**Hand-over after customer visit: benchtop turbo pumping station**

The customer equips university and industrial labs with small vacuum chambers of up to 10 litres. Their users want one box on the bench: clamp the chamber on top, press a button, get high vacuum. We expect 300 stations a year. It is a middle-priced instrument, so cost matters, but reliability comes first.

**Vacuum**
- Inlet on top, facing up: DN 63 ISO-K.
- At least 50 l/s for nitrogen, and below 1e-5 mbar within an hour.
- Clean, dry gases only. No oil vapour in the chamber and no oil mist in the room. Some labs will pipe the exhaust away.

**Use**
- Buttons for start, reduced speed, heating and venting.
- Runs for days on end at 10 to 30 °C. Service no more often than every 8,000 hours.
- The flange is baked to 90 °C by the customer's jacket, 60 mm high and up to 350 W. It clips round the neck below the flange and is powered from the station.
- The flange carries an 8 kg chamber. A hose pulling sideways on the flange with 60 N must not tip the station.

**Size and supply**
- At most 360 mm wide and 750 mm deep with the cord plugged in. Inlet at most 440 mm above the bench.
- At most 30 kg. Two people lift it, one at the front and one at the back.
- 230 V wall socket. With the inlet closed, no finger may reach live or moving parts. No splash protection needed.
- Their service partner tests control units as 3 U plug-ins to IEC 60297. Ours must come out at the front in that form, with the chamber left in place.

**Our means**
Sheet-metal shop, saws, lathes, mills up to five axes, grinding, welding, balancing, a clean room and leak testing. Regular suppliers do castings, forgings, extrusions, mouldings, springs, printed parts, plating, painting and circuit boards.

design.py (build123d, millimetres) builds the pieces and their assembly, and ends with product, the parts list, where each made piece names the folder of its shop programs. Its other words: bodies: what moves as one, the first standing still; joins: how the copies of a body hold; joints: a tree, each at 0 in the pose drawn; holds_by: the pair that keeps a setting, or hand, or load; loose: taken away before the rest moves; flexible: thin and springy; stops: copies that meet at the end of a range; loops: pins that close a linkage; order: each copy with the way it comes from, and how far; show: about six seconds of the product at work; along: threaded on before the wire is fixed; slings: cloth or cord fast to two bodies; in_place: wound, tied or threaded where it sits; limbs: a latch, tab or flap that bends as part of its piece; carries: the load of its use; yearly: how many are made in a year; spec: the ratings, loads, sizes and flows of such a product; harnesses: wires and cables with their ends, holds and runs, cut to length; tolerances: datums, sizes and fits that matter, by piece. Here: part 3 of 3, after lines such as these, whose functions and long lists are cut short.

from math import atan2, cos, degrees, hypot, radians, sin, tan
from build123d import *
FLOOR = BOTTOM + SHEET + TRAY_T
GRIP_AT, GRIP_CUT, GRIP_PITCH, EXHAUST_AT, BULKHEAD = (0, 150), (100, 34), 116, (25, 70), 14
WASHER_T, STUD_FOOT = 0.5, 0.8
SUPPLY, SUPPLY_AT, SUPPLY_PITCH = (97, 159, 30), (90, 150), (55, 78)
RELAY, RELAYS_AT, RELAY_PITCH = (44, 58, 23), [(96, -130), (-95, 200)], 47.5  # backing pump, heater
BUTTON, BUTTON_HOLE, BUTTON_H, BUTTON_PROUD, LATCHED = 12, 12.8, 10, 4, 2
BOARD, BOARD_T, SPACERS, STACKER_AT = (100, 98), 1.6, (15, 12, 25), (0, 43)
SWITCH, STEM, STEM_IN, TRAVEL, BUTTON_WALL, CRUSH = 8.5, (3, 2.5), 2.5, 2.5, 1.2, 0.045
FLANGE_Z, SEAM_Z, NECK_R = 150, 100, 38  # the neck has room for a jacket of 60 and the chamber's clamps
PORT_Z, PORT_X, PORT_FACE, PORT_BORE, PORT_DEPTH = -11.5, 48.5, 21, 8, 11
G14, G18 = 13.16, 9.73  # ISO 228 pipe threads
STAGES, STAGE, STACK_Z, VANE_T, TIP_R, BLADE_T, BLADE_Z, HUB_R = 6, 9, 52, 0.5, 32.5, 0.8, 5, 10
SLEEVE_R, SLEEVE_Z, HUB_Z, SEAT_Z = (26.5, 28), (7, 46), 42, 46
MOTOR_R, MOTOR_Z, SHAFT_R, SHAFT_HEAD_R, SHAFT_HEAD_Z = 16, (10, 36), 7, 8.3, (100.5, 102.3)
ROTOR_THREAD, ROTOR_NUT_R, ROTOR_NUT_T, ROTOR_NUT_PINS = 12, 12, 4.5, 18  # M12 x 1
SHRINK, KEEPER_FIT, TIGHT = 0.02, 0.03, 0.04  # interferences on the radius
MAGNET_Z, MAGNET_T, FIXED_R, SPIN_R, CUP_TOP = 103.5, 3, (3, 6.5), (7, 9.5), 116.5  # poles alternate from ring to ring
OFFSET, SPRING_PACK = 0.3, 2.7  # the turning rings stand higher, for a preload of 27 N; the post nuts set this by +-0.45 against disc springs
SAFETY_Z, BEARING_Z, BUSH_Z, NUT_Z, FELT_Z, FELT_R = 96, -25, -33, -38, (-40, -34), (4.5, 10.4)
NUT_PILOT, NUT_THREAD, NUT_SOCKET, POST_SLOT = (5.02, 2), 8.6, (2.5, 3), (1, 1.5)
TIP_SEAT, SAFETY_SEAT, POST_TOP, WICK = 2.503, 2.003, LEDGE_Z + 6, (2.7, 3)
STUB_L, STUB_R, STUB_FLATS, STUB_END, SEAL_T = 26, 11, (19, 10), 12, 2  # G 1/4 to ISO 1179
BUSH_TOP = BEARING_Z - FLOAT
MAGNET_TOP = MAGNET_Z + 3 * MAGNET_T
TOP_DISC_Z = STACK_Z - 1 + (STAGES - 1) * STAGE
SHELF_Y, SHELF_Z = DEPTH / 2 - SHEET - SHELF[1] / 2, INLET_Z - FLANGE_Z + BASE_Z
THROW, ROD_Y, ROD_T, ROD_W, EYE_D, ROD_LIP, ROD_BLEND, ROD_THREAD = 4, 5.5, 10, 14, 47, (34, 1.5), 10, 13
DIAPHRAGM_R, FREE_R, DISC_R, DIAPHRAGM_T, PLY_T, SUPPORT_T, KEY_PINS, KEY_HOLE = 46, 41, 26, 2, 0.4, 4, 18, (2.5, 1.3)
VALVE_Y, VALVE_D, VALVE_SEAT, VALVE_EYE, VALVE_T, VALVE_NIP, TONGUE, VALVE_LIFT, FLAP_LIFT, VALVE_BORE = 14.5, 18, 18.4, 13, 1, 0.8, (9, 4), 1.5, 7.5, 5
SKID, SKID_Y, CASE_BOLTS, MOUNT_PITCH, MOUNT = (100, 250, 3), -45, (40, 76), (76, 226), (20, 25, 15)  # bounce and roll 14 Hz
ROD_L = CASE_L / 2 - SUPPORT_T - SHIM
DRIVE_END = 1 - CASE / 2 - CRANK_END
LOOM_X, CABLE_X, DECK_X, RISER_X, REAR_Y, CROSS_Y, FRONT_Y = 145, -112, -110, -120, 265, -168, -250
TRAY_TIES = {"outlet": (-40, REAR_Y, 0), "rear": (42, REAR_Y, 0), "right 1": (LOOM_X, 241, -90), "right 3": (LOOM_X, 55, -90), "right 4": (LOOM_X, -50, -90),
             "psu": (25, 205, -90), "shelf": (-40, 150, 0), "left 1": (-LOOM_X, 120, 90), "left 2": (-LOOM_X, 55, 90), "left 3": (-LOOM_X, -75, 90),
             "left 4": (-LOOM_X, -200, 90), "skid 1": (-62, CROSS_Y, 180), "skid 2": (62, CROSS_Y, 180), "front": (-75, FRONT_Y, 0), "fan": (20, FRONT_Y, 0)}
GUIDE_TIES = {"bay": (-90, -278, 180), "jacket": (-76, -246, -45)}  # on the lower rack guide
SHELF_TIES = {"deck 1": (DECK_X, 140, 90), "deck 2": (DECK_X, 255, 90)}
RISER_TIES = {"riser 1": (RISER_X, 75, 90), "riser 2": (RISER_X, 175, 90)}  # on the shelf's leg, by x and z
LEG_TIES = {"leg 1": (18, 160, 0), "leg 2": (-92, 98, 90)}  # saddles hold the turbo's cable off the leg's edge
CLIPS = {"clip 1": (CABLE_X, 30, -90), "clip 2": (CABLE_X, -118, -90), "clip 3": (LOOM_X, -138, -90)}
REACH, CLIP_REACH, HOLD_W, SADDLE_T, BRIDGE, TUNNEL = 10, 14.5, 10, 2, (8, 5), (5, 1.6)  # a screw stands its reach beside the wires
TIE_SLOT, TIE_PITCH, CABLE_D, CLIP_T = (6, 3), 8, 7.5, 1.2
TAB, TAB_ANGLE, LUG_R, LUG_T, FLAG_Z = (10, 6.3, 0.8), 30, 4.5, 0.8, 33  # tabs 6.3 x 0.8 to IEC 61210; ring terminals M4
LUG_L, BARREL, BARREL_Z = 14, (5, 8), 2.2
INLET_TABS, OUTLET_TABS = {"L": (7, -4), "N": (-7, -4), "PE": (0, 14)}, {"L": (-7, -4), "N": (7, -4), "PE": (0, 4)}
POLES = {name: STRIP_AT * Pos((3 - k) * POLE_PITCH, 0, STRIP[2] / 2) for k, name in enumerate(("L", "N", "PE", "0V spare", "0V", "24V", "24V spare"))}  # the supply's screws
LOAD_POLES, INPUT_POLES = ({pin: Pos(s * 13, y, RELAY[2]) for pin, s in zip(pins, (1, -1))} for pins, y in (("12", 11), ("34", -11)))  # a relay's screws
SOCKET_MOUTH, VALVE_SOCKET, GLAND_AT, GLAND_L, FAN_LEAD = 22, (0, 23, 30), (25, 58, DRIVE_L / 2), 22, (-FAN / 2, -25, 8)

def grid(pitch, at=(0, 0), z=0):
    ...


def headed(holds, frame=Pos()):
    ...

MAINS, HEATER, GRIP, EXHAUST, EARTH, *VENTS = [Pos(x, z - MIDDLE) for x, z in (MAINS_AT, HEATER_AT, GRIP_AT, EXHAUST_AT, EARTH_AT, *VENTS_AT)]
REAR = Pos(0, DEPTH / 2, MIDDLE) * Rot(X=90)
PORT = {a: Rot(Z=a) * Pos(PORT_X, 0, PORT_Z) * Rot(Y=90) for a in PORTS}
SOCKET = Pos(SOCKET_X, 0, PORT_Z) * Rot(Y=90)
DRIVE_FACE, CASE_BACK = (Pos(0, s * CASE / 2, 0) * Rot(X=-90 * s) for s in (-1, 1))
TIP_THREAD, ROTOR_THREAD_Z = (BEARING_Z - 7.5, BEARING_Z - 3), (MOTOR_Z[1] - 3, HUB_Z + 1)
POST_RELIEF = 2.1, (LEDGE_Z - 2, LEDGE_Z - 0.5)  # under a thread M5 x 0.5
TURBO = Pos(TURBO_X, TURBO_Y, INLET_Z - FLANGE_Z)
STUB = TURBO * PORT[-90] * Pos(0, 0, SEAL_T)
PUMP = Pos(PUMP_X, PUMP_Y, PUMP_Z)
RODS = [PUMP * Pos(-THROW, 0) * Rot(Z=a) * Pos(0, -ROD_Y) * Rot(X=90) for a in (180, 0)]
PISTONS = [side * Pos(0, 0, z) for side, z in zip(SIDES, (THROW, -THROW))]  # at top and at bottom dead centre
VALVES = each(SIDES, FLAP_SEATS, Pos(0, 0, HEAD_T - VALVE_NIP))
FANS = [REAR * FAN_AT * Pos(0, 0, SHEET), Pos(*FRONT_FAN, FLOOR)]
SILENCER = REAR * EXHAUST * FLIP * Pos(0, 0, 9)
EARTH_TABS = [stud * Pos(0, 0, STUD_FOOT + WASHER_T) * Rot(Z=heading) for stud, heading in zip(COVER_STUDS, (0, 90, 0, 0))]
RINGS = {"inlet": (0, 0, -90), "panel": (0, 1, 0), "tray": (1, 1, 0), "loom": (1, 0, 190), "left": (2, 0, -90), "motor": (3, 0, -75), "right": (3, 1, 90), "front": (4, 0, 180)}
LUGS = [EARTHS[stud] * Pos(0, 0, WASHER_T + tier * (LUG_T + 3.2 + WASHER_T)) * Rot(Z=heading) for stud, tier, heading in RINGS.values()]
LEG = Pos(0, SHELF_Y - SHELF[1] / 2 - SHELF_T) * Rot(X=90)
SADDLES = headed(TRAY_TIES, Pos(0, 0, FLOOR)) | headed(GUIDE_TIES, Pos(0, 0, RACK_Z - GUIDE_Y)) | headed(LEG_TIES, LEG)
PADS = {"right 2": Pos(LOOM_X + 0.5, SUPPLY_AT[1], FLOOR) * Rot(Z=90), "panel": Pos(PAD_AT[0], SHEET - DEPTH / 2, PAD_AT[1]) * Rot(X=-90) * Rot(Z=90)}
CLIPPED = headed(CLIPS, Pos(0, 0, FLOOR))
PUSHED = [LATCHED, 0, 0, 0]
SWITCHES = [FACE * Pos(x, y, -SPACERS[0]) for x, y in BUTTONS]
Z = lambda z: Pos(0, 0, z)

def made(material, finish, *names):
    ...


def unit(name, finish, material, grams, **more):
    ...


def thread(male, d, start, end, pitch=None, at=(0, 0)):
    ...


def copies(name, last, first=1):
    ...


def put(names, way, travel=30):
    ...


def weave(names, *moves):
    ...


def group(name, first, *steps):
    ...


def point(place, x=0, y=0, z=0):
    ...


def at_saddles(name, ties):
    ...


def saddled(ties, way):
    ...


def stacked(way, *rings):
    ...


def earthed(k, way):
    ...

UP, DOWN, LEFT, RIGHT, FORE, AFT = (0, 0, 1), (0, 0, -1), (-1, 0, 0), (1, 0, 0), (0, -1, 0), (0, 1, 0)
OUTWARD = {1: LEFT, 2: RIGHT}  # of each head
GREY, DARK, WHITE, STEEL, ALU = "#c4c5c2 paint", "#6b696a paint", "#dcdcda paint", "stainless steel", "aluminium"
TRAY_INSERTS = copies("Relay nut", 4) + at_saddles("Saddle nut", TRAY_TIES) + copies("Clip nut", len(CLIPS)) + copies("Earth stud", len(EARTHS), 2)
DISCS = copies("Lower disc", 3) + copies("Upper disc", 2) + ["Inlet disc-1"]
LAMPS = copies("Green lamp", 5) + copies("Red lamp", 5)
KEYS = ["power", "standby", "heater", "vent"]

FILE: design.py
FLAPS = ["first inlet", "first outlet", "second inlet", "second outlet"]
MOTOR = "induction motor, flange 90 square, long shaft 14 with collar, 230 V 120 W 1400 rpm, at most 1.4 A, starting torque 2 Nm, with capacitors, fan, thermal cut-out, gland and lead"
SCREWED = {  # made pieces that screw into each other
    "Shaft": [thread(True, 4, *TIP_THREAD), thread(True, ROTOR_THREAD, *ROTOR_THREAD_Z, 1)],
    "Cone nut": [thread(False, 4, BEARING_Z - NUT_PILOT[1], BEARING_Z - NUT_THREAD)], "Rotor nut": [thread(False, ROTOR_THREAD, HUB_Z, HUB_Z - ROTOR_NUT_T, 1)],
    "Magnet post": [thread(True, 5, POST_TOP, POST_RELIEF[1][1], 0.5)], "Bearing bush": [thread(True, 24, BUSH_TOP, BUSH_Z, 1)], "Outlet stub": [thread(True, G14, -STUB_END, -2.5)],
    "Pump base": [thread(False, 24, BUSH_Z, BUSH_TOP - 2, 1), {**thread(False, G14, 0, 0), "from": point(PORT[-90]), "to": point(PORT[-90], z=-PORT_DEPTH)}],
    "Clamping disc": [thread(True, 6, -15, -3)], "Rod": [{**thread(False, 6, 0, 0), "from": [ROD_L, 0, 0], "to": [ROD_L - ROD_THREAD, 0, 0]}],
}
POWER_SUPPLY = "enclosed power supply 230 V to 24 V 150 W with covered terminals"
PUSH_SWITCH = "latching push switch 8.5 x 8.5, 30 V 0.1 A, with return spring, 4 N"


def heading_of(place):
    return [round(v, 3) for v in Plane(place).x_dir]


def end(by, at, out, **more):
    return {"by": by, "at": at, "out": out, **more}


def terminals(by, pins, out, **more):
    return end(by, [round(sum(v) / len(pins), 2) for v in zip(*pins.values())], out, pins=pins, **more)


def forks(on, d, frame, poles, out, pins=None):
    return terminals(f"fork M{d}", {pin: point(frame * poles[pin]) for pin in pins or poles}, out, on=on, row=UP)


def flags(on, place, poles, out, pins=None, **more):
    return terminals("flag 6.3", {pin: point(REAR * place, *poles[pin], FLAG_Z) for pin in pins or poles}, out, on=on, **more)


def lug(name):
    k = list(RINGS).index(name)
    copy = f"Earth lug-{k + 1}"
    return end("ring M4", point(LUGS[k], LUG_L, 0, BARREL_Z), heading_of(LUGS[k]), on=f"Earth stud-{RINGS[name][0] + 1}", drawn=copy, after=copy)


def spade(k):
    blade = EARTH_TABS[k - 1] * Pos(LUG_R + 1, 0) * Rot(Y=-TAB_ANGLE)
    return end("spade 6.3", point(blade, TAB[0] - 3, 0, LUG_T / 2), heading_of(blade), on=f"Earth tab-{k}", row=heading_of(blade * Rot(Z=90)))


def header(ref):  # plugged through the rack's window, before the blanks go on
    return {"board": "Power board-1", "ref": ref, "after": "@drive"}


def hold(kind, copy, place, lift):
    return {kind: copy, "at": point(place, z=lift), "along": heading_of(place)}


def holds(d, *names, **more):
    """The named ties and clips, for a bundle of diameter d."""
    known = {name: hold(kind, f"{piece}-{k}", place, seat + d / 2)
             for kind, piece, places, seat in (("tie", "Wire saddle", SADDLES, BRIDGE[1]), ("tie", "Tie pad", PADS, BRIDGE[1]), ("by", "Cable clip", CLIPPED, CLIP_T))
             for k, (name, place) in enumerate(places.items(), 1)}
    known |= {name: hold("tie", copy, place, d / 2)
              for copy, places in (("Turbo shelf-1", headed(SHELF_TIES, Z(SHELF_Z))), ("Shelf leg-1", headed(RISER_TIES, LEG))) for name, place in places.items()}
    return {name: known[name] | more for name in names}


def covered(cover, *via):
    return {"via": via, "cover": cover}


def earth_lead(name, far, *run):
    return {"name": f"{name.title()} earth", "after": lug(name)["after"], "ends": {"ring": lug(name), "tab": far},
            "runs": [["ring", *run, "tab"]], "wires": [["PE", "ring.1", "tab.PE", BOND]]}


def fan_lead(k, name, after, out, row, tie, lengths):
    return {"name": f"{name.title()} fan lead", "after": after, "holds": holds(2.8, tie), "runs": [["frame", lengths[0], tie, lengths[1], "plug"]],
            "ends": {"frame": end("lead", point(FANS[k], *FAN_LEAD), LEFT, on=f"Fan-{k + 1}"), "plug": end("Micro-Fit 1x2", FAN_PLUGS[k], out, row=row, mates=f"24 V loom.{name} fan")},
            "wires": [["+24V", "plug.1", "frame.1", "AWG24 red", FAN_A], ["GND", "plug.2", "frame.2", "AWG24 black", FAN_A]]}


LIVE, SWITCHED, NEUTRAL, PE, BOND = "1 mm2 brown", "1 mm2 black", "1 mm2 blue", "1 mm2 green-yellow", "1.5 mm2 green-yellow"
FUSE_A, SUPPLY_A, MOTOR_A, DRIVE_A, PHASE_A, SENSOR_A, FAN_A, VALVE_A, RELAY_A = 4, 1, 1.4, 5, 4.2, 0.002, 0.08, 0.08, 0.012
HEATER_A = FUSE_A - SUPPLY_A - MOTOR_A
PSU, PUMP_RELAY, HEATER_RELAY = (Pos(x, y, FLOOR) for x, y in (SUPPLY_AT, *RELAYS_AT))
MOTOR_PLUG, FAN_PLUGS = (LOOM_X, -90, FLOOR + CLIP_T + CABLE_D / 2), [(DECK_X, 212, SHELF_Z + 4), (-28, FRONT_Y, FLOOR + 6.4)]
JACKET_END = SADDLES["jacket"] * Pos(30, 3, BRIDGE[1] + CABLE_D / 2 + 6) * Rot(Z=12) * Rot(Y=-22)
TURBO_CORES = [("1", "R", "red", PHASE_A), ("2", "S", "orange", PHASE_A), ("3", "T", "violet", PHASE_A), ("4", "GND", "grey", SENSOR_A), ("5", "TEMP", "white", SENSOR_A)]
OUTPUTS = [(1, "PUMP", "pump relay", "34", "white", RELAY_A), (3, "VENT", "valve", "13", "violet", VALVE_A), (5, "HEAT", "heater relay", "34", "orange", RELAY_A),
           (7, "GND", "rear fan", "12", "black", FAN_A), (7, "GND", "front fan", "12", "black", FAN_A)]  # first pin of J4, return, load, its pins, colour, amps

HARNESSES = [
    {"name": "Turbo motor leads", "after": "Turbo motor-1",  # their loop lets the socket stand off the base for soldering
     "ends": {"stator": end("lead", point(TURBO, -10.5, 0, MOTOR_Z[0]), DOWN, on="Turbo motor-1", row=AFT, pitch=1.4),
              "cups": end("solder", point(TURBO * SOCKET, z=-3), LEFT, on="Motor socket-1", row=AFT, pitch=1.7)},
     "runs": [["stator", 100, *[point(TURBO, *p) for p in ((-11, 1, -4), (-12, 14, -12), (2, 19, -12), (14, 9, -12), (25, 0, PORT_Z))], "cups"]],
     "wires": [[net, f"stator.{pin}", f"cups.{pin}", f"AWG{20 if amps > 1 else 28} PTFE {colour}", amps] for pin, net, colour, amps in TURBO_CORES]},

    {"name": "Turbo cable", "after": "Cable clip-1",  # its screen ends on the shell of the pump's plug
     "ends": {"pump": end("M12 power 5", point(TURBO * SOCKET, z=SOCKET_MOUTH), RIGHT, on="Motor socket-1"), "J3": header("J3"),
              "strip": {"by": "strip", "at": point(JACKET_END), "along": heading_of(JACKET_END)}},
     "holds": holds(CABLE_D, "leg 1", "leg 2", "clip 1", "clip 2") | holds(CABLE_D, "jacket", after="@front"),
     "runs": [["pump", 215, (115, 138, 208), "leg 1", 148, (-74, 100, 144), "leg 2", 116, "clip 1", 149, "clip 2", 232, (-110, -188, 100), "jacket", 31, "strip", 62, "J3"]],
     "cables": [{"kind": "5x0.75 screened cable", "d": CABLE_D, "from": "pump", "to": "strip", "cores": [[net, pin, pin, colour, amps] for pin, net, colour, amps in TURBO_CORES]}],
     "wires": [[net, f"strip.{pin}", f"J3.{pin}", f"0.75 mm2 {colour}", amps] for pin, net, colour, amps in TURBO_CORES]},

    {"name": "24 V loom", "after": "Saddle screw-1",  # its thinnest wires bear the 6.3 A of the power board's fuse
     "ends": {"supply": forks("Terminal strip-1", 4, PSU, POLES, AFT, ["0V", "24V"]), "J2": header("J2"), "J4": header("J4"),
              "heater relay": forks("Heater relay-1", 3, HEATER_RELAY, INPUT_POLES, FORE), "pump relay": forks("Pump relay-1", 3, PUMP_RELAY, INPUT_POLES, FORE),
              "valve": end("M8 3", point(TURBO * PORT[180], *VALVE_SOCKET), FORE, on="Vent valve-1", after="Leg screw-1"),
              "rear fan": end("Micro-Fit 1x2", FAN_PLUGS[0], FORE, row=RIGHT, mates="Rear fan lead.plug"),
              "front fan": end("Micro-Fit 1x2", FAN_PLUGS[1], LEFT, row=AFT, mates="Front fan lead.plug")},
     "holds": holds(6, "psu", "shelf", "left 1") | holds(7.4, "left 2", "left 3", "left 4") | holds(4.2, "skid 1", "skid 2", "front")
     | holds(4.8, "riser 1", "riser 2", "deck 1", after="Leg screw-1") | holds(8.6, "panel", "bay", after="@front")
     | {"corner": {"at": (-143, FRONT_Y, 27), "along": AFT}},
     "runs": [covered("sleeve", "supply", 97, (62, 245, 31), (32, 232, 27), "psu"),
              covered("ties", "psu", 105, (10, 165, 26), "shelf", 128, (-120, 150, 26), "left 1", 66, "left 2", 131, "left 3", 126, "left 4", 52, "corner"),
              covered("braid", "corner", 92, (-138, -277, 45), "panel", 110, (-128, -280, 166), "bay"),
              ["bay", 92, (-50, -279, 182), (-28, -266, 194), "J2"], covered("braid", "bay", 130, (-68, -277, 205), (-48, -265, 246), "J4"),
              ["left 1", 90, (-128, 156, 36), "heater relay"], ["corner", 70, "front", 40, "front fan"],
              covered("sleeve", "left 4", 106, (-130, -172, 24), "skid 1", 125, "skid 2"), ["skid 2", 52, "pump relay"],
              covered("sleeve", "left 2", 88, "riser 1", 101, "riser 2", 100, (-126, 96, 228), "valve"),
              covered("sleeve", "riser 2", 85, (-118, 106, 219), "deck 1", 65, "rear fan")],
     "wires": [["IN", "supply.24V", "J2.2", "1 mm2 red", DRIVE_A], ["GND", "supply.0V", "J2.1", "1 mm2 black", DRIVE_A],
               *[wire for pin, net, load, (plus, minus), colour, amps in OUTPUTS for wire in (
                   ["+24V", f"J4.{pin}", f"{load}.{plus}", "0.5 mm2 red", amps], [net, f"J4.{pin + 1}", f"{load}.{minus}", f"0.5 mm2 {colour}", amps])]]},
    fan_lead(0, "rear", "@rear", AFT, RIGHT, "deck 2", (50, 36)), fan_lead(1, "front", "Fan nut-5", RIGHT, AFT, "fan", (43, 41)),

    {"name": "Mains loom", "after": lug("loom")["after"],  # live and neutral go on in twin crimps; no earth passes through another unit
     "ends": {"inlet": flags("Mains inlet-1", MAINS, INLET_TABS, DOWN, ["L", "N"], after="@rear"), "heater": flags("Heater outlet-1", HEATER, OUTLET_TABS, DOWN, after="@rear"),
              "supply": forks("Terminal strip-1", 4, PSU, POLES, AFT, ["L", "N", "PE"]), "earth": lug("loom"), "motor earth": lug("motor"),
              "heater relay": forks("Heater relay-1", 4, HEATER_RELAY, LOAD_POLES, AFT), "pump relay": forks("Pump relay-1", 4, PUMP_RELAY, LOAD_POLES, AFT),
              "motor": end("Mini-Fit 1x3", MOTOR_PLUG, AFT, row=RIGHT, mates="Backing motor lead.plug")},
     "holds": holds(5.4, "outlet", "rear", "right 4") | holds(6, "right 1", "right 2", "right 3")
     | {"rear fork": {"at": (74, REAR_Y, 27), "along": RIGHT}, "side fork": {"at": (143, -26, 27), "along": AFT}},
     "runs": [["inlet", 68, "rear fork"], ["supply", 62, "rear fork"], ["earth", 27, "rear fork"],
              covered("ties", "rear fork", 33, "rear", 83, "outlet", 100, "heater"), ["outlet", 85, "heater relay"],
              ["supply", 65, (130, 258, 30), "right 1"], covered("grey sleeve", "right 1", 92, "right 2", 96, "right 3", 82, "side fork"),
              ["side fork", 25, "right 4", 30, "motor"], ["side fork", 100, (118, -55, 30), "pump relay"], ["motor earth", 27, "side fork"]],
     "wires": [["L", "inlet.L", "supply.L", LIVE, SUPPLY_A + MOTOR_A], ["N", "inlet.N", "supply.N", NEUTRAL, SUPPLY_A + MOTOR_A], ["PE", "earth.1", "supply.PE", PE],
               ["L", "supply.L", "pump relay.1", LIVE, MOTOR_A], ["PUMP L", "pump relay.2", "motor.1", SWITCHED, MOTOR_A],
               ["N", "supply.N", "motor.3", NEUTRAL, MOTOR_A], ["PE", "motor earth.1", "motor.2", PE],
               ["L", "inlet.L", "heater relay.1", LIVE, HEATER_A], ["HEATER L", "heater relay.2", "heater.L", SWITCHED, HEATER_A],
               ["N", "inlet.N", "heater.N", NEUTRAL, HEATER_A], ["PE", "earth.1", "heater.PE", PE]]},

    {"name": "Backing motor lead", "after": "Cable clip-3",  # a free bow from the pump, which shakes on its mounts, to a clip on the tray
     "ends": {"gland": end("lead", point(PUMP * DRIVE_FACE * Pos(GLAND_AT), GLAND_L), RIGHT, on="Backing motor-1"),
              "plug": end("Mini-Fit 1x3", MOTOR_PLUG, FORE, row=RIGHT, mates="Mains loom.motor")},
     "holds": holds(CABLE_D, "clip 3"), "runs": [["gland", 220, (95, -160, 148), (132, -174, 102), (142, -175, 55), "clip 3", 37, "plug"]],
     "cables": [{"kind": "3x1 rubber cable", "d": CABLE_D, "from": "plug", "to": "gland",
                 "cores": [["PUMP L", "1", "L", "brown", MOTOR_A], ["PE", "2", "PE", "green-yellow", 0], ["N", "3", "N", "blue", MOTOR_A]]}]},

    # The inlet's earth lies alone under the lowest nut; the leads of lid and covers are long enough to be pulled off by hand when these are lifted away
    earth_lead("inlet", flags("Mains inlet-1", MAINS, INLET_TABS, UP, ["PE"]), 50),
    earth_lead("front", spade(1), 70, (68, -276, 30), (70, -274, 54)),
    *[earth_lead(name, spade(k), 150, (s * 130, s * 50, 42), (s * 134, s * 52, 98)) for name, k, s in (("left", 3, -1), ("right", 4, 1))],
    {"name": "Panel earth", "after": lug("tray")["after"], "ends": {"tray": lug("tray"), "panel": lug("panel"), "lid": spade(2)},
     "runs": [["tray", 150, (137, 277, 45), (131, 282, 125), "panel"], ["panel", 285, (122, 262, 162), (124, 192, 190), (125, 160, 255), "lid"]],
     "wires": [["PE", "panel.1", "tray.1", BOND], ["PE", "panel.1", "lid.1", BOND]]},

    {"name": "Mains cord", "after": "Mains plug-1",
     "ends": {"plug": end("C13", point(REAR * MAINS, 0, -12, -42), AFT, on="Mains inlet-1", drawn="Mains plug-1"), "wall": end("open", (380, -330, 4), (-0.94, 0.34, 0))},
     "runs": [["plug", 1715, (105, 380, 62), (150, 405, 25), (195, 360, 4), (200, 200, 4), (172, -50, 4), (172, -135, 4), (205, -167, 4), (264, -193, 12), (326, -202, 4),
               (450, -195, 4), (485, -70, 4), (397, -35, 4), (341, -62, 4), (293, -126, 4), (264, -185, 4), (256, -229, 4), (263, -271, 4), (287, -293, 4), "wall"]],
     "cables": [{"kind": "3x1 grey mains cord", "d": 8, "from": "wall", "to": "plug",
                 "cores": [[net, net, net, colour, amps] for net, colour, amps in (("L", "brown", FUSE_A), ("N", "blue", FUSE_A), ("PE", "green-yellow", 0))]}]},
]

product = {
    "name": "Turbomolecular pumping station",
    "yearly": 300,
    "pieces": {
        **made("steel DC01", GREY, "Front panel", "Rear panel", "Lid", "Side cover"),
        **made("steel DC01", DARK, "Bezel"),
        **made("galvanised steel DX51D", "zinc steel", "Tray"),
        **made("steel DC01", "zinc steel", "Turbo shelf", "Shelf leg", "Skid"),
        **made("aluminium 5052-H32", WHITE, "Wide blank", "Narrow blank", "Faceplate"),
        **made("aluminium 5052-H32", ALU, "Cassette", "Rack guide", "Stator half"),
        **made("aluminium 6063-T6", ALU, "Rail", "Crankcase"),
        **made("ABS", "black plastic", "Button"),
        "Dust cap": {"folder": "dust_cap", "material": "LDPE", "finish": "clear", "flexible": True},
        **made("FR4", "green plastic", "Panel board", "Power board"),  # the controller's firmware is not part of this design
        **made("stainless steel 304L", STEEL, "Housing", "Inlet flange"),
        **made("stainless steel 304", STEEL, "Transfer tube", "Inlet grid"),
        **made("stainless steel 303", STEEL, "Magnet post", "Cone nut", "Bearing bush", "Outlet stub", "Clamping disc"),
        **made("aluminium 6061-T6", ALU, "Pump base", "Bottom cover", "Outer drag stator", "Inner drag stator", "Spacer ring", "Bearing star",
               "Rod", "Crank spacer", "Support disc", "Head", "Head cover"),
        **made("aluminium 7075-T6", ALU, "Inlet disc", "Upper disc", "Lower disc", "Drag rotor", "Magnet keeper", "Rotor nut"),
        **made("stainless steel 420", STEEL, "Shaft"),
        **made("steel C45", "blackened steel", "Eccentric"),
        **made("felt", "white felt", "Oil felt"),
        **made("fabric", "white fabric", "Diaphragm ply"),  # woven polyamide
        **made("rubber FKM", "black rubber", "Diaphragm", "Valve flap"),
        **{name: {"bought": size} for size, names in {
            "CLINCH M5": ["Panel nut", "Tray nut", "Shelf nut"], "CLINCH M4": ["Relay nut", "Saddle nut", "Clip nut"], "CLINCH M3": ["Rear nut"], "STUD M4x16": ["Earth stud"],
            "ISO7045 M5x8": ["Lid screw", "Cover screw", "Tray screw", "Shelf screw"], "ISO7045 M4x35": ["Fan screw"], "ISO7045 M4x8": ["Relay screw", "Saddle screw", "Clip screw"],
            "ISO7045 M3x8": ["Rear screw"], "ISO7045 M3x5": ["Supply screw"], "ISO7045 M2.5x8": ["Rack screw"],
            "ISO4762 M3x10": ["Socket screw"], "ISO4762 M4x12": ["Bottom screw"], "ISO4762 M5x8": ["Leg screw"], "ISO4762 M5x10": ["Base screw"], "ISO4762 M5x16": ["Housing screw"],
            "ISO4032 M2.5": ["Cassette nut"], "ISO4032 M4": ["Bezel nut", "Earth nut"], "ISO10511 M4": ["Fan nut"], "ISO7040 M6": ["Mount nut"],
            # These screws and the clamping discs (2 Nm) go in with locking compound, which no join names
            "ISO4762 M5x40": ["Head screw"], "ISO4762 M6x12": ["Skid screw"], "ISO4762 M6x16": ["Crank screw"], "ISO4762 M6x18": ["Motor screw"], "ISO4026 M5x10": ["Set screw"],
            # Sealed, with the play C4 that their tight seats need, and set in retaining compound
            "BEARING 6805": ["Rod bearing inner", "Rod bearing outer"]}.items() for name in names},
        **{name: {"bought": size, "material": "stainless steel 304", "finish": STEEL} for name, size in (
            ("Post nut", "ISO4035 M5x0.5"), ("Stator pin", "ISO2338 2x8"), ("Head pin", "ISO2338 3x10"),
            ("Balance screw", "ISO4026 M2x2"))},
        "Stack spring": unit("wave spring 66 x 70, free 5.5, 110 N at 3", STEEL, "stainless spring steel 301", 3),
        "Post spring": unit("pack of 4 disc springs 12.5 x 6.2 x 0.5, free 3.4, 200 N at 2.7", STEEL, "stainless spring steel 301", 1.5),
        **{f"Turbo bearing {part}": unit("hybrid ceramic ball bearing 625, 5 x 16 x 5, open, oiled, 120000 rpm", "steel", "bearing steel 100Cr6", 2) for part in ("inner", "outer")},
        "Safety bearing": unit("stainless ball bearing 684, 4 x 9 x 4, dry", STEEL, "stainless steel 440C", 1),
        "Faceplate screw": {"bought": "ISO10642 M2.5x8", "finish": "zinc steel"},
        **{name: {"bought": f"ORING {size}", "material": "rubber FKM"} for name, size in {
            "Housing seal": "71x2", "Cover seal": "26x2", "Damping ring": "16x1.5", "Thrust ring": "13x1.5", "Foreline seal": "18x5", "Valve seal": "23x1.5"}.items()},
        **{f"{name} spacer": unit(f"hexagon spacer M2.5 x {length}, male and female", "brass", "brass", length / 7,
                                  threads=[thread(False, 2.5, 0, -7), thread(True, 2.5, -length, -length - 6)])
           for name, length in zip(("Front", "Middle", "Rear"), SPACERS)},
        "Foot": unit("rubber foot 24 x 15 with steel plate and M5 stud", "black rubber", "rubber NR", 12, threads=[thread(True, 5, 0, -8)]),
        "Rubber mount": unit("waisted rubber mount 20 x 25, 40 Shore A, 15 N/mm, with two M6 studs", "black rubber", "rubber NR", 18,
                             threads=[thread(True, 6, 0, -10), thread(True, 6, MOUNT[1], MOUNT[1] + 11)]),
        **{name: unit("weld stud ISO 13918 M4 x 12", "steel", "mild steel S235", 1.3, threads=[thread(True, 4, STUD_FOOT, 12)]) for name in ("Bezel stud", "Cover stud")},
        **{name: unit("toothed lock washer DIN 6798 A 4.3", "zinc steel", "spring steel", 0.1) for name in ("Bezel washer", "Earth washer")},
        "Shim": unit("shim ring DIN 988 6 x 12 x 0.3", "steel", "spring steel", 0.2),
        "Crank washer": unit("heavy washer DIN 7349 6.4 x 17 x 3", "zinc steel", "mild steel S235", 4.6),
        "Rear grip": unit("recessed grip 100 x 34, screw-on", "black plastic", "PA6-GF30 V0", 45),
        "Wire saddle": unit("saddle for cable ties to 4.8, 19 x 10, for an M4 screw", "white plastic", "PA6", 0.6),
        "Tie pad": unit("self-adhesive base for cable ties, 12.5 x 12.5", "white plastic", "PA6", 0.5),
        "Cable clip": unit("P-clip for a cable of 7.5, for an M4 screw", "black plastic", "PA6", 0.7),
        "Earth lug": unit("crimp ring terminal M4, for 1 to 2.5 mm2, tinned", "tin", "copper", 0.8),
        "Earth tab": unit("angled tab 6.3 x 0.8 with a hole 4.3, tinned", "tin", "brass C260", 0.7),
        "Fan guard": unit("wire finger guard for a fan 80", "chrome", "mild steel S235", 14),
        "Screw collar": unit("nylon collar for rack screws M2.5", "#e4e2d6 plastic", "PA6", 0.1),
        "Switch": unit(PUSH_SWITCH, "grey plastic", "PBT-GF30", 1),
        "Switch stem": unit(PUSH_SWITCH, "white plastic", "acetal (POM)", 0.2),
        "Green lamp": unit("green LED 3 mm on a spacer, 2 V 5 mA", "#4f8a2a plastic", "PC", 0.3),
        "Red lamp": unit("red LED 3 mm on a spacer, 2 V 5 mA", "#4a0d10 plastic", "PC", 0.3),
        "Board stacker": unit("board stacking connector, 6 poles, pitch 2.54", "black plastic", "PBT-GF30", 1),
        "Fan": unit("fan 80 x 25, 24 V 2 W, with leads", "black plastic", "PBT-GF30", 80),
        "Mains inlet": unit("mains inlet IEC 60320 C14 with two-pole switch and fuse, 250 V 4 A, tabs 6.3", "black plastic", "PA6-GF30 V0", 35),
        "Heater outlet": unit("mains outlet IEC 60320 F, 250 V 10 A, tabs 6.3", "black plastic", "PA6-GF30 V0", 15),
        "Mains plug": unit("mains cord connector IEC 60320 C13, 250 V 10 A", "grey plastic", "PVC", 30),
        "Power supply": unit(POWER_SUPPLY, ALU, "aluminium", 460, threads=[thread(False, 3, 0, 5, at=point(p)[:2]) for p in grid(SUPPLY_PITCH)]),
        "Terminal strip": unit(POWER_SUPPLY, "black plastic", "PBT-GF30 V0", 20),
        **{name: unit("solid-state relay 230 V 10 A, 24 V input, with covered terminals", "black plastic", "PBT-GF30 V0", 80) for name in ("Pump relay", "Heater relay")},
        # Its winding limits the speed whatever the controller does: 24 V cannot drive it past 96000 rpm
        "Turbo motor": unit("frameless brushless motor stator 32 x 26, 24 V 100 W 90000 rpm (96000 idle), potted for vacuum, with thermistor 10k", "copper", "steel", 110),
        "Motor magnet": unit("two-pole SmCo rotor magnet in a sleeve, 15 x 10 x 20", "steel", "magnet SmCo", 15),
        "Fixed magnet": unit("ring magnet NdFeB 13 x 6 x 3, grade SH, 150 C", "nickel", "magnet NdFeB", 2.4),
        "Rotor magnet": unit("ring magnet NdFeB 19 x 14 x 3, ground, grade SH, 150 C", "nickel", "magnet NdFeB", 2.9),
        "Motor socket": unit("hermetic socket M12 power, L-coded, 5 poles, 63 V 12 A, with solder cups, on a two-hole flange with FKM seal", STEEL, "stainless steel 304", 40),
        "Vent valve": unit("solenoid vent valve G1/8, 24 V 2 W, normally shut, with FKM seal and M8 socket", "black plastic", "stainless steel 304", 90,
                           threads=[thread(True, G18, 0, -8)]),
        "Stub seal": unit("self-centring bonded seal G1/4, stainless steel and FKM", STEEL, "stainless steel 304", 1.2),
        "Centring ring": unit("centring ring DN 16 ISO-KF", STEEL, "stainless steel 304", 4),
        **{name: unit("hinged clamp DN 16 ISO-KF with wing nut", ALU, "aluminium", 22) for name in ("Clamp front", "Clamp back")},
        "Hose adapter": unit("adapter DN 16 ISO-KF to push-in 8", ALU, "aluminium", 16),
        **{f"{name} hose": unit("vacuum hose PA12 8 x 6", "blue plastic", "PA12", grams, flexible=True) for name, grams in (("Foreline", 5), ("Exhaust", 7))},
        "Bulkhead fitting": unit("bulkhead fitting M14 x 1, push-in 8 to G1/8", "nickel", "brass C360", 30, threads=[thread(True, BULKHEAD, 0, 22, 1), thread(False, G18, -9, -2)]),
        "Bulkhead nut": unit("thin nut M14 x 1 for bulkhead fittings, 17 across flats", "nickel", "brass C360", 3, threads=[thread(False, BULKHEAD, 0, 4, 1)]),
        "Elbow": unit("swivel push-in elbow G1/8 to 8 with FKM seals", "nickel", "brass C360", 22, threads=[thread(True, G18, 0, -5.5)]),
        "Silencer": unit("sintered silencer G1/8", "brass", "sintered bronze", 14, threads=[thread(True, G18, 0, -5.5)]),
        "Backing motor": unit(MOTOR, "grey paint", "aluminium", 3200),
        "Motor shaft": unit(MOTOR, "steel", "steel C45", 160, threads=[thread(False, 6, DRIVE_END, DRIVE_END + 14)]),
    },
    "bodies": {
        "frame": [],
        "cap": ["Dust cap-1"],
        "rotor": ["Shaft-1", "Motor magnet-1", "Drag rotor-1", *DISCS, *copies("Rotor magnet", 3), "Magnet keeper-1",
                  "Rotor nut-1", *copies("Balance screw", 2), "Turbo bearing inner-1", "Cone nut-1"],
        "crank": ["Motor shaft-1", "Eccentric-1", "Crank spacer-1", "Set screw-1", "Crank washer-1", "Crank screw-1", *copies("Rod bearing inner", 2)],
        **{f"rod {k}": [f"{name}-{k}" for name in ("Rod", "Rod bearing outer", "Shim", "Support disc", "Clamping disc")] for k in OUTWARD},
        **{f"{key} button": [f"Button-{k}", f"Switch stem-{k}"] for k, key in enumerate(KEYS, 1)},
    },

    "joins": [
        *[[name, "Front panel-1", "press"] for name in copies("Panel nut", 6)],
        *[[name, "Rear panel-1", "press"] for name in copies("Panel nut", 12, 7) + copies("Rear nut", 6) + ["Earth stud-1"]],
        *[[name, "Tray-1", "press"] for name in copies("Tray nut", 10) + TRAY_INSERTS],
        *[[name, sheet, "press"] for sheet, ties in (("Rack guide-2", GUIDE_TIES), ("Shelf leg-1", LEG_TIES)) for name in at_saddles("Saddle nut", ties)],
        *[[name, "Turbo shelf-1", "press"] for name in copies("Shelf nut", 4)],
        *[[name, "Bezel-1", "weld"] for name in copies("Bezel stud", 4)],  # stud welding
        *[[f"Cover stud-{k}", name, "weld"] for k, name in enumerate(["Front panel-1", "Lid-1", *copies("Side cover", 2)], 1)],
        ["Mains plug-1", "Mains inlet-1", "press"], ["Tie pad-1", "Tray-1", "glue"], ["Tie pad-2", "Front panel-1", "glue"],
        *[[name, "Panel board-1", "solder"] for name in copies("Switch", 4) + LAMPS + ["Board stacker-1"]],
        ["Board stacker-1", "Power board-1", "solder"],
        *[[f"Button-{k}", f"Switch stem-{k}", "press"] for k in range(1, 5)],
        ["Inlet flange-1", "Housing-1", "weld"],  # TIG, from the inside; the bore is finished afterwards
        ["Bearing star-1", "Inlet flange-1", "press"], ["Stator pin-1", "Pump base-1", "press"],
        # The motor's heat leaves through the inner stator and the base, on which the fan blows
        ["Inner drag stator-1", "Pump base-1", "press"], ["Turbo motor-1", "Inner drag stator-1", "press"], ["Safety bearing-1", "Magnet post-1", "press"],
        *[[name, "Shaft-1", "press"] for name in ["Drag rotor-1", *DISCS, "Turbo bearing inner-1"]],
        *[[name, "Inlet disc-1", "press"] for name in copies("Rotor magnet", 3) + ["Magnet keeper-1"]],
        ["Motor magnet-1", "Shaft-1", "glue"],
        *[[jaw, flange, "clamp"] for jaw in ("Clamp front-1", "Clamp back-1") for flange in ("Outlet stub-1", "Hose adapter-1")],
        # The collets of the push-in fittings hold hose and tube
        ["Foreline hose-1", "Hose adapter-1", "press"], ["Foreline hose-1", "Elbow-1", "press"],
        ["Exhaust hose-1", "Elbow-4", "press"], ["Exhaust hose-1", "Bulkhead fitting-1", "press"],
        ["Transfer tube-1", "Elbow-2", "press"], ["Transfer tube-1", "Elbow-3", "press"],
        *[[f"Rod bearing inner-{k}", "Eccentric-1", "press"] for k in OUTWARD], *[[f"Rod bearing outer-{k}", f"Rod-{k}", "press"] for k in OUTWARD],
        *[[f"Head pin-{k}", f"Head-{k}", "press"] for k in OUTWARD], *[[f"Diaphragm-{k}", f"Diaphragm ply-{k}", "overmould"] for k in OUTWARD],
    ],
    "joints": [
        {"name": "cap", "type": "slide", "on": "frame", "moves": "cap", "at": point(TURBO, z=FLANGE_Z), "axis": UP, "range": [0, 60], "loose": True},
        {"name": "turbo", "type": "hinge", "on": "frame", "moves": "rotor", "at": point(TURBO, z=BEARING_Z + 2.5), "axis": DOWN},  # the magnets centre its top
        {"name": "crank", "type": "hinge", "on": "frame", "moves": "crank", "at": point(PUMP), "axis": AFT},
        *[{"name": f"rod {k}", "type": "hinge", "on": "crank", "moves": f"rod {k}", "at": point(RODS[k - 1]), "axis": AFT} for k in OUTWARD],
        # Each switch latches and returns by its own cam and spring
        *[{"name": key, "type": "slide", "on": "frame", "moves": f"{key} button", "at": point(s, z=SWITCH), "axis": AFT, "range": [-p, TRAVEL - p]}
          for key, s, p in zip(KEYS, SWITCHES, PUSHED)],
    ],
    "stops": [{"joint": key, "at": end - p, "between": [f"Switch stem-{k}", f"Switch-{k}"]} for k, (key, p) in enumerate(zip(KEYS, PUSHED), 1) for end in (0, TRAVEL)],
    "loops": [{"between": ["frame", f"rod {k}"], "type": "slot", "at": point(PISTONS[k - 1], z=DIAPHRAGM_T / 2), "axis": AFT, "along": RIGHT} for k in OUTWARD],
    "slings": [[f"{name}-{k}", "frame", f"rod {k}"] for k in OUTWARD for name in ("Diaphragm", "Diaphragm ply")],
    # The gas lifts each flap from its seat
    "limbs": [{"name": name, "of": f"Valve flap-{k}", "box": [[-4.7, -4.7, -0.1], [4.9, 4.7, VALVE_T + 0.1]], "at": point(VALVES[k - 1], 4.9, 0, VALVE_T / 2),
               "axis": Plane(VALVES[k - 1]).y_dir * (-1) ** k, "range": [0, FLAP_LIFT], "holds_by": "load"} for k, name in enumerate(FLAPS, 1)],
    "carries": [{"on": ["Inlet flange-1"], "newtons": 100}],  # a small chamber
    "harnesses": HARNESSES,
    "order": [
        group("tray", "Tray-1", put(copies("Tray nut", 8), UP),
              put(copies("Tray nut", 10, 9) + TRAY_INSERTS, DOWN), put("Tie pad-1", UP),
              put(["Power supply-1", "Terminal strip-1"], UP), put(["Pump relay-1", "Heater relay-1", "Fan-2"], UP), put(copies("Supply screw", 4), DOWN),
              put(copies("Relay screw", 4), UP), *saddled(TRAY_TIES, UP),
              put(copies("Fan screw", 8, 5), DOWN, 40), put("Fan guard-2", UP), put(copies("Fan nut", 8, 5), UP),
              *stacked(UP, "loom", "motor"), *stacked(UP, "tray", "left", "right", "front")),  # looms and earth leads are laid on the open tray
        {"put": ["@tray"]},

        # The discs stand as a pack in a fixture at 150 C; the bare shaft, from liquid nitrogen, drops through in one stroke with 0.025 of play, and the nut clamps the pack
        group("pack", "Drag rotor-1", *[put(name, UP) for name in DISCS]),
        group("rotor", "@pack", put("Shaft-1", UP, 150), put("Rotor nut-1", DOWN, 80), *[put(name, UP) for name in copies("Rotor magnet", 3) + ["Magnet keeper-1"]],
              put("Motor magnet-1", DOWN, 80), put("Balance screw-1", UP), put("Balance screw-2", DOWN, 80)),  # the whole rotor is balanced in two planes
        group("star", "Magnet post-1", put("Safety bearing-1", DOWN),
              *[put(name, UP) for name in copies("Fixed magnet", 3) + ["Post spring-1", "Bearing star-1", "Inlet grid-1", *copies("Post nut", 2)]]),
        group("housing", "Housing-1", put("Inlet flange-1", UP), put("@star", DOWN, 135)),
        group("shelf", "Turbo shelf-1", put(copies("Shelf nut", 2), AFT), put(copies("Shelf nut", 4, 3), FORE)),
        group("leg", "Shelf leg-1", put(at_saddles("Saddle nut", LEG_TIES), AFT), *saddled(LEG_TIES, FORE)),
        group("turbo", "Pump base-1", put("Inner drag stator-1", UP), put("Turbo motor-1", UP, 40),
              put("Motor socket-1", RIGHT), put(copies("Socket screw", 2), RIGHT), put("Stator pin-1", UP, 40),  # the leads are soldered and laid before the rotor goes in
              put("Outer drag stator-1", UP, 60), put("@rotor", UP, 100), put("Thrust ring-1", DOWN),
              put(["Turbo bearing inner-1", "Turbo bearing outer-1"], DOWN), put("Damping ring-1", DOWN), put("Cone nut-1", DOWN),
              put("Thrust ring-2", DOWN), put("Bearing bush-1", DOWN),
              put("Cover seal-1", DOWN), put("Oil felt-1", DOWN), put("Bottom cover-1", DOWN), put(copies("Bottom screw", 4), DOWN),
              *[step for k in range(1, STAGES + 1) for step in (put(f"Stator half-{2 * k - 1}", AFT, 45), put(f"Stator half-{2 * k}", FORE, 45),
                                                                put(f"Spacer ring-{k}", UP, 70))],
              put(f"Spacer ring-{STAGES + 1}", UP), put("Stack spring-1", UP), put("Housing seal-1", UP, 140), put("@housing", UP, 140),
              weave(copies("Housing screw", 2), (0, 0, 20), (0, 40, 0)), weave(copies("Housing screw", 4, 3), (0, 0, 20), (0, -40, 0)),
              put("Vent valve-1", LEFT), put("Stub seal-1", FORE), put("Outlet stub-1", FORE),
              put("@shelf", DOWN), put(copies("Base screw", 4), DOWN), put("@leg", FORE), put(copies("Shelf screw", 2), FORE)),
        put("@turbo", UP), put(copies("Leg screw", 2), UP),

        *[group(f"rod {k}", f"Rod-{k}", put([f"Rod bearing inner-{k}", f"Rod bearing outer-{k}"], way)) for k, way in ((1, AFT), (2, FORE))],
        *[group(f"diaphragm {k}", f"Diaphragm ply-{k}", {"put": [f"Diaphragm-{k}"], "in_place": "poured"}) for k in OUTWARD],  # moulded round its ply
        group("crank", "Eccentric-1", put("@rod 2", AFT), put("Crank spacer-1", AFT), put("@rod 1", AFT)),
        group("pump", "Crankcase-1", put("@crank", RIGHT, 130), put(["Backing motor-1", "Motor shaft-1"], FORE, 70), put(copies("Motor screw", 4), FORE, 20),
              put("Crank washer-1", AFT, 50), put("Crank screw-1", AFT, 60), put("Set screw-1", RIGHT, 70),
              *[put(names, way, 45) for k, way in OUTWARD.items() for names in (
                  f"Shim-{k}", f"Support disc-{k}", f"@diaphragm {k}", f"Clamping disc-{k}", f"Head-{k}", f"Head pin-{k}",
                  copies("Valve flap", 2 * k, 2 * k - 1) + copies("Valve seal", 2 * k, 2 * k - 1), f"Head cover-{k}", copies("Head screw", 4 * k, 4 * k - 3))],
              put(copies("Elbow", 2), LEFT), put(copies("Elbow", 4, 3), RIGHT), put("Transfer tube-1", UP),
              put("Skid-1", DOWN), put(copies("Skid screw", 4), DOWN), put(copies("Rubber mount", 4), DOWN),
              *[weave(copies("Mount nut", last, last - 1), (0, 0, 10), (x, 0, 0)) for last, x in ((6, -90), (8, 90))]),
        put("@pump", UP), put(copies("Mount nut", 4), DOWN, 10),
        put("Centring ring-1", FORE), put("Foreline seal-1", FORE), put("Hose adapter-1", FORE),
        put("Clamp front-1", RIGHT, 50), put("Clamp back-1", LEFT, 50), {"put": ["Foreline hose-1"], "in_place": "threaded"},  # bent by hand into its fittings
        put(copies("Cable clip", len(CLIPS)), UP), put(copies("Clip screw", len(CLIPS)), UP),

        group("bezel", "Bezel-1", put(copies("Bezel stud", 4), AFT)),
        group("guide", "Rack guide-2", put(at_saddles("Saddle nut", GUIDE_TIES), DOWN), *saddled(GUIDE_TIES, UP)),
        group("front", "Front panel-1", put(copies("Panel nut", 2), DOWN), put(copies("Panel nut", 4, 3), LEFT), put(copies("Panel nut", 6, 5), RIGHT),
              put(copies("Rail", 2), FORE), put("@bezel", FORE), put("Rack guide-1", AFT), put("@guide", AFT), put(copies("Bezel washer", 4), AFT), put(copies("Bezel nut", 4), AFT),
              *earthed(1, AFT), put("Tie pad-2", AFT)),
        group("rear", "Rear panel-1", put(copies("Panel nut", 8, 7), DOWN), put(copies("Panel nut", 10, 9), RIGHT), put(copies("Panel nut", 12, 11), LEFT),
              put(copies("Rear nut", 6), FORE), put("Earth stud-1", AFT),
              put(["Mains inlet-1", "Heater outlet-1", "Rear grip-1", "Bulkhead fitting-1"], AFT, 40), put(copies("Rear screw", 6), AFT),
              put("Bulkhead nut-1", FORE), put("Silencer-1", AFT), put("Fan-1", FORE), put(copies("Fan screw", 4), AFT, 40),
              put("Fan guard-1", FORE), put(copies("Fan nut", 4), FORE), *stacked(FORE, "inlet")),
        *[put(name, way, 40) for name, way in (("@front", FORE), ("@rear", AFT))],
        put(copies("Tray screw", 4) + copies("Foot", 4), DOWN, 10), put(copies("Shelf screw", 4, 3), AFT), {"put": ["Exhaust hose-1"], "in_place": "threaded"},
        *stacked(FORE, "panel"),

        group("panel", "Panel board-1", put(LAMPS, FORE), *[put([f"Switch-{k}", f"Switch stem-{k}"], FORE) for k in range(1, 5)],
              put("Board stacker-1", AFT), put(copies("Button", 4), FORE), put(copies("Front spacer", 4), FORE), put(copies("Middle spacer", 4), AFT)),
        group("drive", "@panel", put("Power board-1", AFT), put(copies("Rear spacer", 4), AFT), put("Cassette-1", AFT, 50), put(copies("Cassette nut", 4), AFT),
              put("Faceplate-1", FORE), put(copies("Faceplate screw", 4), FORE)),
        put("@drive", FORE, 80), put(["Wide blank-1", "Narrow blank-1"], FORE), put(copies("Screw collar", 10), FORE), put(copies("Rack screw", 10), FORE),

        group("left cover", "Side cover-1", *earthed(3, RIGHT)), group("right cover", "Side cover-2", *earthed(4, LEFT)), group("lid", "Lid-1", *earthed(2, DOWN)),
        put("@left cover", LEFT), put("@right cover", RIGHT),
        put([f"Cover screw-{k}" for k in (3, 4, 5, 6)], LEFT), put([f"Cover screw-{k}" for k in (1, 2, 7, 8)], RIGHT),
        put("@lid", UP, 100), put(copies("Lid screw", 4), UP), put("Dust cap-1", UP), put("Mains plug-1", AFT),
    ],
    "show": [
        {"move": {"cap": 60, "power": -LATCHED}, "seconds": 1},
        {"move": {"power": TRAVEL - LATCHED}, "seconds": 0.5}, {"move": {"power": 0}, "light": True, "seconds": 0.3},
        {"move": {"crank": 1080, "turbo": 2880}, "seconds": 3.2, "steady": True},
        {"move": {"standby": TRAVEL}, "seconds": 0.5}, {"move": {"standby": LATCHED}, "seconds": 0.5},
    ],
    # Magnets and keeper stay tight in their cup at full speed and 100 C
    "tolerances": {
        "Inlet disc": {"general": "ISO 2768-mK", "datums": [[HUB_R - 1, 0, 0], [SHAFT_R, 0, 2]],
                       "features": [{"at": [SPIN_R[1], 0, MAGNET_TOP - TOP_DISC_Z], "size": "JS6"}]},
        "Magnet keeper": {"general": "ISO 2768-mK", "datums": [[SPIN_R[1] - 1, 0, MAGNET_TOP + OFFSET], [SPIN_R[1] + KEEPER_FIT, 0, CUP_TOP - 2]],
                          "features": [{"at": [SPIN_R[1] + KEEPER_FIT, 0, CUP_TOP - 2], "size": "h6"}]},
    },
    "spec": {
        "mates": [["Inlet flange-1", "ISO-K63 flange", point(TURBO, z=FLANGE_Z), UP], ["Outlet stub-1", "KF16 flange", point(STUB, z=STUB_L), FORE]],
        "vacuum": ["Inlet flange-1", "Housing-1", "Pump base-1", "Bottom cover-1", "Outlet stub-1"], "mbar": 1e-6, "bake_c": 100, "range_c": [5, 35],
        "rpm": 90000, "volts": 230, "watts": 300, "grams": 26000,
        "ip": 10,  # the gap round the neck passes a ball of 12.5; a finger reaches nothing live or moving
        "loads": [*[{"on": "Inlet flange-1", "newtons": 150, "way": way} for way in (RIGHT, AFT)], {"on": "Bezel-1", "newtons": 250, "way": UP}],
        "flows": [{"of": "air", "bar": 1, "in": point(TURBO, 20, 0, FLANGE_Z - 3), "out": point(SILENCER, z=23), "open": {name: FLAP_LIFT for name in FLAPS},
                   "shut": {name: 0 for name in FLAPS}}],
    },
}
